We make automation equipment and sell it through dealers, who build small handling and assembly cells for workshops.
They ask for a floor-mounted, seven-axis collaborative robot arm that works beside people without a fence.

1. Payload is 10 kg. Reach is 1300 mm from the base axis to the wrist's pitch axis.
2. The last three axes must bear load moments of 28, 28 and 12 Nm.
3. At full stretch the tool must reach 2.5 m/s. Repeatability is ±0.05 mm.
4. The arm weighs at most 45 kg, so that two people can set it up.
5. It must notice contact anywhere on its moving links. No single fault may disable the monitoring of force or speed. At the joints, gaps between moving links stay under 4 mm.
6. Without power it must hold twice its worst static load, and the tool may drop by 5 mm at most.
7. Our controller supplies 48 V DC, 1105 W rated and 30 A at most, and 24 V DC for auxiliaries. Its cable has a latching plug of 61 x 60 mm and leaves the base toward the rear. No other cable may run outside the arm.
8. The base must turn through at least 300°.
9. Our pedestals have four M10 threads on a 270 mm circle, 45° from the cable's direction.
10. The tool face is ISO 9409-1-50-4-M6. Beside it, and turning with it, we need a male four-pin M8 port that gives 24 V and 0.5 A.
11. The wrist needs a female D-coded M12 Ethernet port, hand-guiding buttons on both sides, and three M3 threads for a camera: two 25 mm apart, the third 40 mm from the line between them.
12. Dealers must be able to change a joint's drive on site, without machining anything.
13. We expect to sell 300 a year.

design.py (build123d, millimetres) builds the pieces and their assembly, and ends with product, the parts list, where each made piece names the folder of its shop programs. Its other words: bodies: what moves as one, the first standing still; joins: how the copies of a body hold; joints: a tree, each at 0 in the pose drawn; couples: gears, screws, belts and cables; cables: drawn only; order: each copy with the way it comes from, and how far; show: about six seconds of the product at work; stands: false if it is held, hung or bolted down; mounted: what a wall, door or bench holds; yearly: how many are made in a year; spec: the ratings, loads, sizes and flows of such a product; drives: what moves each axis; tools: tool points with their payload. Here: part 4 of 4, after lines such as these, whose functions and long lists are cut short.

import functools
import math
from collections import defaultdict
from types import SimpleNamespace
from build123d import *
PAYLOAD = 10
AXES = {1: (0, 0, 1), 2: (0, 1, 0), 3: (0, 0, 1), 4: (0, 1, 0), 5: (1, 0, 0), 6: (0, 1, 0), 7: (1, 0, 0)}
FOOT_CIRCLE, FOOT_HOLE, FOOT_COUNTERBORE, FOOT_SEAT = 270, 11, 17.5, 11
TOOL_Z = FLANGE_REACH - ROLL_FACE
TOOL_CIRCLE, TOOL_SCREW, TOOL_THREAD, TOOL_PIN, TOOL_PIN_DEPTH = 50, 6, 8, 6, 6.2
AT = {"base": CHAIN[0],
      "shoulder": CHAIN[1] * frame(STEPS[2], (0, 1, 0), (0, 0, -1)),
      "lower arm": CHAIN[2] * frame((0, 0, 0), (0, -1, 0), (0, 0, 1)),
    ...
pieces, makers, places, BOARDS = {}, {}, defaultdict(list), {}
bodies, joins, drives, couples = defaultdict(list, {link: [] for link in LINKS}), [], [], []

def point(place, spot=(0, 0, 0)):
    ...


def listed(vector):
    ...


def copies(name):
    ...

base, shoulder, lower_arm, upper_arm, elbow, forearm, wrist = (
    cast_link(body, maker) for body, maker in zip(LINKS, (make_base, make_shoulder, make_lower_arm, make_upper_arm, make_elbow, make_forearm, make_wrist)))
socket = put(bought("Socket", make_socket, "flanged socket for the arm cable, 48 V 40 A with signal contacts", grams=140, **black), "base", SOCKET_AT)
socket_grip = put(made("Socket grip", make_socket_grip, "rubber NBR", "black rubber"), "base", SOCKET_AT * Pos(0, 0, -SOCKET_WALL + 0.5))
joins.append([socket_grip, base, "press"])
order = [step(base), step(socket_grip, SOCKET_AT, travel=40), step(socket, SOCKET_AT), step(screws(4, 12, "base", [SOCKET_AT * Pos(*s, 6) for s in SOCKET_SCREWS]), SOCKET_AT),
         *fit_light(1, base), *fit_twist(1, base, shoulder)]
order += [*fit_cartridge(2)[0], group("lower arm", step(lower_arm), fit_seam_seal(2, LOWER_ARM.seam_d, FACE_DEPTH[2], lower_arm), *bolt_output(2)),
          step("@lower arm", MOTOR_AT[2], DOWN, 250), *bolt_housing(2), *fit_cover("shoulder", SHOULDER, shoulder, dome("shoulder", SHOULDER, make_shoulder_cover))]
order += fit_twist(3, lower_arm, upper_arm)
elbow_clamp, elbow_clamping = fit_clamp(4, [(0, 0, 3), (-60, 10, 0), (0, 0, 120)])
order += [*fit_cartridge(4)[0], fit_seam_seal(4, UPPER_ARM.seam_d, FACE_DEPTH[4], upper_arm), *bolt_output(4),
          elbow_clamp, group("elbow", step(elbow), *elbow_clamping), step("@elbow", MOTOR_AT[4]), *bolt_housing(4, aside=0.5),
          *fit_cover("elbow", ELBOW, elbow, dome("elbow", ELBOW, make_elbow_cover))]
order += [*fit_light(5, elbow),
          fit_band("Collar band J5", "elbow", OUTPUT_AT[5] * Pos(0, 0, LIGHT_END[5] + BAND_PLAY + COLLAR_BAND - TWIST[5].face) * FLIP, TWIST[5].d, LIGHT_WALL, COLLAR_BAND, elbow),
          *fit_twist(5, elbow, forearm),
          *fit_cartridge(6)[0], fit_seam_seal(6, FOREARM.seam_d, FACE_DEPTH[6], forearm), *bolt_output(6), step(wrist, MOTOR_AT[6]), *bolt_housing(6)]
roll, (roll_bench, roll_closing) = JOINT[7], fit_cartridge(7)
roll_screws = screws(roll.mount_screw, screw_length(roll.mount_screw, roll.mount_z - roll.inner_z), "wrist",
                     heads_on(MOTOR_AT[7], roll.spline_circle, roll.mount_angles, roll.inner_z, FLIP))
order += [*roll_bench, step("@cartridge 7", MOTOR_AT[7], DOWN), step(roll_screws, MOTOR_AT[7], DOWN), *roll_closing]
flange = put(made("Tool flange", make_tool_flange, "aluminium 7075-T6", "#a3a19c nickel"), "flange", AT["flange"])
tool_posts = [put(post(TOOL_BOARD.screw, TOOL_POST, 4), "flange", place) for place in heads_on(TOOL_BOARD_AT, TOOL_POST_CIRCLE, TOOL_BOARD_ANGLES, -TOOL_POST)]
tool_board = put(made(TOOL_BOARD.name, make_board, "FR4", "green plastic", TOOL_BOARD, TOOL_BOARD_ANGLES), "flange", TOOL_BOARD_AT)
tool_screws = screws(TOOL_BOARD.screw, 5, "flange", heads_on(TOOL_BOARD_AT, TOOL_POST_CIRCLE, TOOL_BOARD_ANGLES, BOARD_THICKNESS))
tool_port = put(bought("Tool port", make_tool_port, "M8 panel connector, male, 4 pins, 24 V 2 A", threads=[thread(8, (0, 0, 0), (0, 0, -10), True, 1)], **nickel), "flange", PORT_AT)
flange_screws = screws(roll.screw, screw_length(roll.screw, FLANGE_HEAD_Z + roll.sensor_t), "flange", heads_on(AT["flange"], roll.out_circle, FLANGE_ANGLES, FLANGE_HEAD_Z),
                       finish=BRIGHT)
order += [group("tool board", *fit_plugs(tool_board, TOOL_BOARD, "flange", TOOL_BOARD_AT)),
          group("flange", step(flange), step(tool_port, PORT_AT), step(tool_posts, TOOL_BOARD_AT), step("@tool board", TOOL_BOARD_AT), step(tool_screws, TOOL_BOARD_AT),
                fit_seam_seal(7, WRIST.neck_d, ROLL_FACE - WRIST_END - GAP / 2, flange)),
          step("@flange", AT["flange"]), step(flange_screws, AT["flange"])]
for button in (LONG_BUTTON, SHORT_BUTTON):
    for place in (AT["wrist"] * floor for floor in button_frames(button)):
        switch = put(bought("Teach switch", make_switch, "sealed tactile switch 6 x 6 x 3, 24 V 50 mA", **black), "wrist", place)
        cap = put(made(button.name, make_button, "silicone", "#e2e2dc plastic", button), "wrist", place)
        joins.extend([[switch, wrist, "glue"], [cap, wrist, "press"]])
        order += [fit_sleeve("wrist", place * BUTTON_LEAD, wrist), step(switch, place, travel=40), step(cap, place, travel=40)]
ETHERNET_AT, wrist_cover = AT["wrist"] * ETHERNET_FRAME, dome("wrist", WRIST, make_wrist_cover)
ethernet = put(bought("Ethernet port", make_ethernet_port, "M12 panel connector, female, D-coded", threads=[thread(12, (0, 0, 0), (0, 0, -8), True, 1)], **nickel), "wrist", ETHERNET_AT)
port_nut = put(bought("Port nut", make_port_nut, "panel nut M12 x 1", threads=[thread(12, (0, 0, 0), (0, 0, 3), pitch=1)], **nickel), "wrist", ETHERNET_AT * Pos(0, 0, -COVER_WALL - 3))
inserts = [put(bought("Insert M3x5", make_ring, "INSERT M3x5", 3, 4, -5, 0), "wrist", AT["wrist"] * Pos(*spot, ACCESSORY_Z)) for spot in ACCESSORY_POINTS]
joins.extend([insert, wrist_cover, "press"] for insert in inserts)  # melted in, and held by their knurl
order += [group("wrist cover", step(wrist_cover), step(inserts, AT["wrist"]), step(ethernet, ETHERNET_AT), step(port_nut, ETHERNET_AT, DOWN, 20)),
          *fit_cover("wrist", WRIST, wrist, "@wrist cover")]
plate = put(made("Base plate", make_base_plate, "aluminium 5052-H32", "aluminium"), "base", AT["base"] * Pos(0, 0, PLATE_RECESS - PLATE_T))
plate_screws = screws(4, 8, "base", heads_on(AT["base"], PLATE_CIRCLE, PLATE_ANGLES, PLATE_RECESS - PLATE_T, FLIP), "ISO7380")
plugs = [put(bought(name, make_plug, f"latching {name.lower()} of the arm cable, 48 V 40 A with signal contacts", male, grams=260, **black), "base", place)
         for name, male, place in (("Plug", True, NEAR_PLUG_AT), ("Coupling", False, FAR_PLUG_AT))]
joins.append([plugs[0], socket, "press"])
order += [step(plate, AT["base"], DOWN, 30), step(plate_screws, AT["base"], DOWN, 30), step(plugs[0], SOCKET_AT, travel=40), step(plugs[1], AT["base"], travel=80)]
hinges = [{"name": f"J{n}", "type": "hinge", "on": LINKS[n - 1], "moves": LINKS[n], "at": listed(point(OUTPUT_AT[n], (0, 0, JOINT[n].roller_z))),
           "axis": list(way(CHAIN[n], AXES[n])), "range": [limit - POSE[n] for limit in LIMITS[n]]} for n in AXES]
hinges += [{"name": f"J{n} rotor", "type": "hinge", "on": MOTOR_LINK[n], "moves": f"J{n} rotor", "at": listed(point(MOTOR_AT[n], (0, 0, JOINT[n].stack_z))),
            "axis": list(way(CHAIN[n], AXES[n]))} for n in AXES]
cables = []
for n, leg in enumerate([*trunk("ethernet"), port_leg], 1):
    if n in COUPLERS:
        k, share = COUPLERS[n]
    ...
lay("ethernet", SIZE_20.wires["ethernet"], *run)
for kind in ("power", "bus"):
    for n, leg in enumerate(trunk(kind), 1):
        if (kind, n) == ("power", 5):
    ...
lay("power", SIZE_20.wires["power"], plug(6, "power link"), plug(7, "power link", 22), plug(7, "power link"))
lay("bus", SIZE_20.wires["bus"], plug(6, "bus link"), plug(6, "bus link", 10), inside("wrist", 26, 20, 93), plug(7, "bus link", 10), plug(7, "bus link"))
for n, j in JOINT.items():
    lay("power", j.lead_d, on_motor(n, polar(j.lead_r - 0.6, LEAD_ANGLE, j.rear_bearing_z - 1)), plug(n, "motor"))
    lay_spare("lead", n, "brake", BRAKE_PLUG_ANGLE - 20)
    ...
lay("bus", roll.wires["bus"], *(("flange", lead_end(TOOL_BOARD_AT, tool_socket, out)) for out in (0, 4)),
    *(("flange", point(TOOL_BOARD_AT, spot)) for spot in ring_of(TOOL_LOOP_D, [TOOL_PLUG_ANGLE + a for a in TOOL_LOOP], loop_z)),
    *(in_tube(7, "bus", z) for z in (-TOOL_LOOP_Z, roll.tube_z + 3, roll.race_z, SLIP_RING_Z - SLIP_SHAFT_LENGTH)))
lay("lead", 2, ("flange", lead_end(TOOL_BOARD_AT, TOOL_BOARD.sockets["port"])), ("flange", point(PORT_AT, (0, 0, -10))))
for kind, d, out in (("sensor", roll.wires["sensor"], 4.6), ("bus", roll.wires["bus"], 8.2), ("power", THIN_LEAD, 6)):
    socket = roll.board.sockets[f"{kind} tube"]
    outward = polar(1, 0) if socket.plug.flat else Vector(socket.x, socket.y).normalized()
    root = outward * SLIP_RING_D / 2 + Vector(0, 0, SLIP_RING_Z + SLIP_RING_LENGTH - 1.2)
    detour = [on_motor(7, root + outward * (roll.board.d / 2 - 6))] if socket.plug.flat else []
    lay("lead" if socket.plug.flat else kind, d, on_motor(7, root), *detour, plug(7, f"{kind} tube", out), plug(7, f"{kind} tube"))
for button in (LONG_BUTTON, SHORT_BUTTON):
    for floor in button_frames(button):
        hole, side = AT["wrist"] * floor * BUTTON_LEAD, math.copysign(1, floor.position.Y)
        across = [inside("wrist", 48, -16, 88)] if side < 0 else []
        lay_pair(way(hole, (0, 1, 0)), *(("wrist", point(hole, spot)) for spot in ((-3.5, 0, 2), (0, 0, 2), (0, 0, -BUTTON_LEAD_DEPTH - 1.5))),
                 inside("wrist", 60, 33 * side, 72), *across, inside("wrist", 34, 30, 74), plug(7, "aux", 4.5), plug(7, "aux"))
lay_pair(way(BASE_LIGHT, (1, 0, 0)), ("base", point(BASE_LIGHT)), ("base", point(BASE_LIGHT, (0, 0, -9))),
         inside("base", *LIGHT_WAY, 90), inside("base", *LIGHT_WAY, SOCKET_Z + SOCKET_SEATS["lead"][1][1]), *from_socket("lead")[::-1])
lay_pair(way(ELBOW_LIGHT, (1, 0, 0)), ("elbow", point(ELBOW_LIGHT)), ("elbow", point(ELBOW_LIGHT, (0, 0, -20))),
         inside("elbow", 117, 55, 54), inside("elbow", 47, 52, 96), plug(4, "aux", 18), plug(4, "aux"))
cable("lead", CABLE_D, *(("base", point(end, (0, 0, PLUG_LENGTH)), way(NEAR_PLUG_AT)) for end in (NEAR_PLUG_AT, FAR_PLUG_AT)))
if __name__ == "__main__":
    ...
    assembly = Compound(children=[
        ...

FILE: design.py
        *copies("Torque sensor 17"),  # Torque sensor 17
        *copies("Torque sensor 20"),  # Torque sensor 20
        *copies("Torque sensor 32"),  # Torque sensor 32
        *copies("Torque sensor 40"),  # Torque sensor 40
        *copies("Trunk clamp J3"),  # Trunk clamp J3
        *copies("Trunk clamp J4"),  # Trunk clamp J4
        *copies("Trunk clamp J5"),  # Trunk clamp J5
        *copies("Wrist cover"),  # Wrist cover
        *copies("Wrist gasket"),  # Wrist gasket
        *copies("Aux plug"),  # Aux plug
        *copies("Bearing 6701 inner"),  # Bearing 6701 inner
        *copies("Bearing 6701 outer"),  # Bearing 6701 outer
        *copies("Bearing 6702 inner"),  # Bearing 6702 inner
        *copies("Bearing 6702 outer"),  # Bearing 6702 outer
        *copies("Bearing 6703 inner"),  # Bearing 6703 inner
        *copies("Bearing 6703 outer"),  # Bearing 6703 outer
        *copies("Bearing 6704 inner"),  # Bearing 6704 inner
        *copies("Bearing 6704 outer"),  # Bearing 6704 outer
        *copies("Bearing 6705 inner"),  # Bearing 6705 inner
        *copies("Bearing 6705 outer"),  # Bearing 6705 outer
        *copies("Bearing 6706 inner"),  # Bearing 6706 inner
        *copies("Bearing 6706 outer"),  # Bearing 6706 outer
        *copies("Bearing 6806 inner"),  # Bearing 6806 inner
        *copies("Bearing 6806 outer"),  # Bearing 6806 outer
        *copies("Bearing 6808 inner"),  # Bearing 6808 inner
        *copies("Bearing 6808 outer"),  # Bearing 6808 outer
        *copies("Brake 17"),  # Brake 17
        *copies("Brake 20"),  # Brake 20
        *copies("Brake 32"),  # Brake 32
        *copies("Brake 40"),  # Brake 40
        *copies("Brake disc 17"),  # Brake disc 17
        *copies("Brake disc 20"),  # Brake disc 20
        *copies("Brake disc 32"),  # Brake disc 32
        *copies("Brake disc 40"),  # Brake disc 40
        *copies("Brake hub 17"),  # Brake hub 17
        *copies("Brake hub 20"),  # Brake hub 20
        *copies("Brake hub 32"),  # Brake hub 32
        *copies("Brake hub 40"),  # Brake hub 40
        *copies("Brake plug"),  # Brake plug
        *copies("Bus plug 2 A"),  # Bus plug 2 A
        *copies("Bus plug 3 A"),  # Bus plug 3 A
        *copies("Button screw M4x8"),  # Button screw M4x8
        *copies("Cable bush 17"),  # Cable bush 17
        *copies("Cable bush 20"),  # Cable bush 20
        *copies("Cable bush 32"),  # Cable bush 32
        *copies("Cable bush 40"),  # Cable bush 40
        *copies("Circular spline 17"),  # Circular spline 17
        *copies("Circular spline 20"),  # Circular spline 20
        *copies("Circular spline 32"),  # Circular spline 32
        *copies("Circular spline 40"),  # Circular spline 40
        *copies("Coupling"),  # Coupling
        *copies("Dowel 3x10"),  # Dowel 3x10
        *copies("Dowel 3x16"),  # Dowel 3x16
        *copies("Dowel 4x12"),  # Dowel 4x12
        *copies("Dowel 4x20"),  # Dowel 4x20
        *copies("Dowel 5x16"),  # Dowel 5x16
        *copies("Dowel 5x24"),  # Dowel 5x24
        *copies("Ethernet coupler"),  # Ethernet coupler
        *copies("Ethernet port"),  # Ethernet port
        *copies("Flexspline 17"),  # Flexspline 17
        *copies("Flexspline 20"),  # Flexspline 20
        *copies("Flexspline 32"),  # Flexspline 32
        *copies("Flexspline 40"),  # Flexspline 40
        *copies("Fuse"),  # Fuse
        *copies("Gauges 17"),  # Gauges 17
        *copies("Gauges 20"),  # Gauges 20
        *copies("Gauges 32"),  # Gauges 32
        *copies("Gauges 40"),  # Gauges 40
        *copies("Grommet 3"),  # Grommet 3
        *copies("Grommet 3.3"),  # Grommet 3.3
        *copies("Grommet 4"),  # Grommet 4
        *copies("Grommet 6"),  # Grommet 6
        *copies("Insert M3x5"),  # Insert M3x5
        *copies("LED ring 117"),  # LED ring 117
        *copies("LED ring 181"),  # LED ring 181
        *copies("Lead sleeve"),  # Lead sleeve
        *copies("Motor encoder head 17"),  # Motor encoder head 17
        *copies("Motor encoder head 20"),  # Motor encoder head 20
        *copies("Motor encoder head 32"),  # Motor encoder head 32
        *copies("Motor encoder head 40"),  # Motor encoder head 40
        *copies("Motor encoder ring 17"),  # Motor encoder ring 17
        *copies("Motor encoder ring 20"),  # Motor encoder ring 20
        *copies("Motor encoder ring 32"),  # Motor encoder ring 32
        *copies("Motor encoder ring 40"),  # Motor encoder ring 40
        *copies("Motor plug 30 A"),  # Motor plug 30 A
        *copies("Motor plug 8 A"),  # Motor plug 8 A
        *copies("O-ring 110x1"),  # O-ring 110x1
        *copies("O-ring 111x1"),  # O-ring 111x1
        *copies("O-ring 134x1"),  # O-ring 134x1
        *copies("O-ring 48x0.6"),  # O-ring 48x0.6
        *copies("O-ring 54x0.8"),  # O-ring 54x0.8
        *copies("O-ring 62x0.6"),  # O-ring 62x0.6
        *copies("O-ring 72x0.8"),  # O-ring 72x0.8
        *copies("O-ring 90x1"),  # O-ring 90x1
        *copies("Output bearing 17 inner"),  # Output bearing 17 inner
        *copies("Output bearing 17 outer"),  # Output bearing 17 outer
        *copies("Output bearing 20 inner"),  # Output bearing 20 inner
        *copies("Output bearing 20 outer"),  # Output bearing 20 outer
        *copies("Output bearing 32 inner"),  # Output bearing 32 inner
        *copies("Output bearing 32 outer"),  # Output bearing 32 outer
        *copies("Output bearing 40 inner"),  # Output bearing 40 inner
        *copies("Output bearing 40 outer"),  # Output bearing 40 outer
        *copies("Output encoder head 17"),  # Output encoder head 17
        *copies("Output encoder head 20"),  # Output encoder head 20
        *copies("Output encoder head 32"),  # Output encoder head 32
        *copies("Output encoder head 40"),  # Output encoder head 40
        *copies("Output encoder plug"),  # Output encoder plug
        *copies("Output encoder ring 17"),  # Output encoder ring 17
        *copies("Output encoder ring 20"),  # Output encoder ring 20
        *copies("Output encoder ring 32"),  # Output encoder ring 32
        *copies("Output encoder ring 40"),  # Output encoder ring 40
        *copies("Plug"),  # Plug
        *copies("Port nut"),  # Port nut
        *copies("Port plug"),  # Port plug
        *copies("Post M2.5x5"),  # Post M2.5x5
        *copies("Post M3x80"),  # Post M3x80
        *copies("Post M4x110"),  # Post M4x110
        *copies("Post M4x50"),  # Post M4x50
        *copies("Power plug 13 A"),  # Power plug 13 A
        *copies("Power plug 30 A"),  # Power plug 30 A
        *copies("Pull dowel 6x16"),  # Pull dowel 6x16
        *copies("Pull dowel 8x16"),  # Pull dowel 8x16
        *copies("Rotor 17"),  # Rotor 17
        *copies("Rotor 20"),  # Rotor 20
        *copies("Rotor 32"),  # Rotor 32
        *copies("Rotor 40"),  # Rotor 40
        *copies("Screw M10x20"),  # Screw M10x20
        *copies("Screw M2.5x25"),  # Screw M2.5x25
        *copies("Screw M2.5x5"),  # Screw M2.5x5
        *copies("Screw M2.5x8"),  # Screw M2.5x8
        *copies("Screw M2x8"),  # Screw M2x8
        *copies("Screw M3x16"),  # Screw M3x16
        *copies("Screw M3x20"),  # Screw M3x20
        *copies("Screw M3x25"),  # Screw M3x25
        *copies("Screw M3x30"),  # Screw M3x30
        *copies("Screw M3x35"),  # Screw M3x35
        *copies("Screw M3x8"),  # Screw M3x8
        *copies("Screw M4x12"),  # Screw M4x12
        *copies("Screw M4x20"),  # Screw M4x20
        *copies("Screw M4x25"),  # Screw M4x25
        *copies("Screw M4x30"),  # Screw M4x30
        *copies("Screw M4x35"),  # Screw M4x35
        *copies("Screw M4x8"),  # Screw M4x8
        *copies("Screw M5x12"),  # Screw M5x12
        *copies("Screw M5x14"),  # Screw M5x14
        *copies("Screw M5x35"),  # Screw M5x35
        *copies("Screw M5x40"),  # Screw M5x40
        *copies("Screw M6x50"),  # Screw M6x50

        *copies("Screw M8x16"),  # Screw M8x16
        *copies("Sensor plug"),  # Sensor plug
        *copies("Set screw M2x5"),  # Set screw M2x5
        *copies("Shaft seal 17"),  # Shaft seal 17
        *copies("Shaft seal 20"),  # Shaft seal 20
        *copies("Shaft seal 32"),  # Shaft seal 32
        *copies("Shaft seal 40"),  # Shaft seal 40
        *copies("Signal plug"),  # Signal plug
        *copies("Slip ring case"),  # Slip ring case
        *copies("Slip ring rotor"),  # Slip ring rotor
        *copies("Slip ring sleeve"),  # Slip ring sleeve
        *copies("Socket"),  # Socket
        *copies("Stator 17"),  # Stator 17
        *copies("Stator 20"),  # Stator 20
        *copies("Stator 32"),  # Stator 32
        *copies("Stator 40"),  # Stator 40
        *copies("Sunk screw M4x10"),  # Sunk screw M4x10
        *copies("Sunk screw M5x12"),  # Sunk screw M5x12
        *copies("Teach switch"),  # Teach switch
        *copies("Thermal pad"),  # Thermal pad
        *copies("Tool plug"),  # Tool plug
        *copies("Tool port"),  # Tool port
        *copies("Tube seal 17"),  # Tube seal 17
        *copies("Tube seal 20"),  # Tube seal 20
        *copies("Tube seal 32"),  # Tube seal 32
        *copies("Tube seal 40"),  # Tube seal 40
        *copies("Wave generator 17"),  # Wave generator 17
        *copies("Wave generator 20"),  # Wave generator 20
        *copies("Wave generator 32"),  # Wave generator 32
        *copies("Wave generator 40"),  # Wave generator 40
        *copies("Wave washer 21"),  # Wave washer 21
        *copies("Wave washer 27"),  # Wave washer 27
        *copies("Wave washer 42"),  # Wave washer 42
        *copies("Wave washer 52"),  # Wave washer 52
    ])

product = {
    "name": "Seven-axis collaborative robot arm",
    "yearly": 300,
    "pieces": pieces,
    "bodies": dict(bodies),
    "joins": joins,
    "joints": hinges,  # the controller keeps the ranges, and the monitors of J1 to J6 watch them; there are no stops
    "couples": couples,
    "drives": drives,
    "tools": [{"on": flange, "at": listed(point(AT["flange"], (0, 0, TOOL_Z))), "payload_kg": PAYLOAD}],
    # Rails, from the controller, which fuses them, through the arm cable, the socket and the hollow joints:
    #   48 V drives, 30 A at most: red trunk from board to board, 2 x 4 mm2 to J4. Beyond the 10 A fuse under the elbow's cover it is
    #     4 x 0.5 mm2, a core for each 6.5 A contact: 13 A a pole, for 8.3 A at the wrist's rating. Its 21 A peaks last under a second.
    #     The controller keeps to 30 A, so J1 and J2 give their peak torque up to 70% of their speed.
    #     Its braking chopper lies on the arm's side of its contactor, and holds the rail under 54 V after a stop too.
    #   24 V control, 2 A; 24 V gate line, 0.5 A; 24 V brake line, 3 A: grey trunk, with two CAN FD pairs, from board to board.
    #     Each of these has contacts for its whole fuse. The grey trunk has no ground: the red trunk's return, which is never switched,
    #     serves all rails, so that no motor current can stray into a signal contact.
    #     Control, return and the first CAN pair pass the slip ring of J7 to the tool board, which ends that pair; 120 ohms in the J7 plug end the second.
    # Each axis has its own drive board (84 on J1 to J4, 46 on J5 to J7). Its underside takes the leads of motor, brake
    # and both encoders, and its top the trunks and the torque sensor's lead. A thermistor guards the bridge, and an I2t model the winding.
    # Force and speed are measured twice. The drive's processor reads the motor encoder and one torque bridge, and reports on the first pair.
    # A monitor with its own 3.3 V, clock and transceiver reads the output encoder and the other bridge, reports on the second pair,
    # and alone enables the gate driver. The controller compares the two.
    # On J1 to J6 the monitor also watches the range. At its end it shuts off the bridge and, by its own switch, the brake's coil.
    # The teaching buttons reach the J7 board. The elbow's light, on the J4 board, and the base's, on the socket, show that the 24 V is on.
    # The tool board feeds the M8 port with 0.6 A, through a 0.75 A fuse. The green Ethernet cable runs from the socket to the M12 port.
    # The stop button is the controller's. It ramps the drives to rest (category 1), opens the brake line, and 50 ms later, on a safe timer,
    # the gate line and the 48 V; the logic stays live. A 36 V clamp on each coil closes the brakes in 20 to 30 ms, so that a loss of power
    # drops the tool by 2 mm at most. With the brake line alone closed, one brake can be released to free the arm.
    # A trunk is a bundle of loose, fine-stranded PTFE cores, which bears the twist, with a round collar moulded on wherever it is gripped.
    # Its crimped contacts click into their latched plugs and couplers after threading; the 30 A plugs are soldered on then, and staked with silicone.
    "cables": cables,
    "order": order,
    "show": [{"move": {"J1": 60, "J2": 50, "J4": 5, "J6": -55, "J3": -11, "J5": 5, "J7": 90}, "seconds": 1.5},
             {"move": {"J1": 60, "J2": 68, "J4": 8, "J6": -62, "J7": 200}, "seconds": 1},
             {"move": {"J1": -20, "J2": 35, "J3": 50, "J4": -25, "J5": -55, "J6": -25, "J7": 120}, "seconds": 1.5},
             {"move": {"J1": -75, "J2": 60, "J3": -11, "J4": 10, "J5": 5, "J6": -50, "J7": 60}, "seconds": 1},
             {"move": {f"J{n}": 0 for n in AXES}, "seconds": 1.5}],
    "stands": False,
    "mounted": [base],
    "spec": {"grams": 45000, "volts": 48, "watts": 1105,
             "loads": [{"on": flange, "newtons": 9.81 * PAYLOAD, "way": [0, 0, -1]},
                       *({"joint": f"J{n}", "newton_metres": moment} for n, moment in ((5, 28), (6, 28), (7, 12)))],
             "mates": [[base, f"PCD {FOOT_CIRCLE}"], [flange, f"PCD {TOOL_CIRCLE}"]]},
}
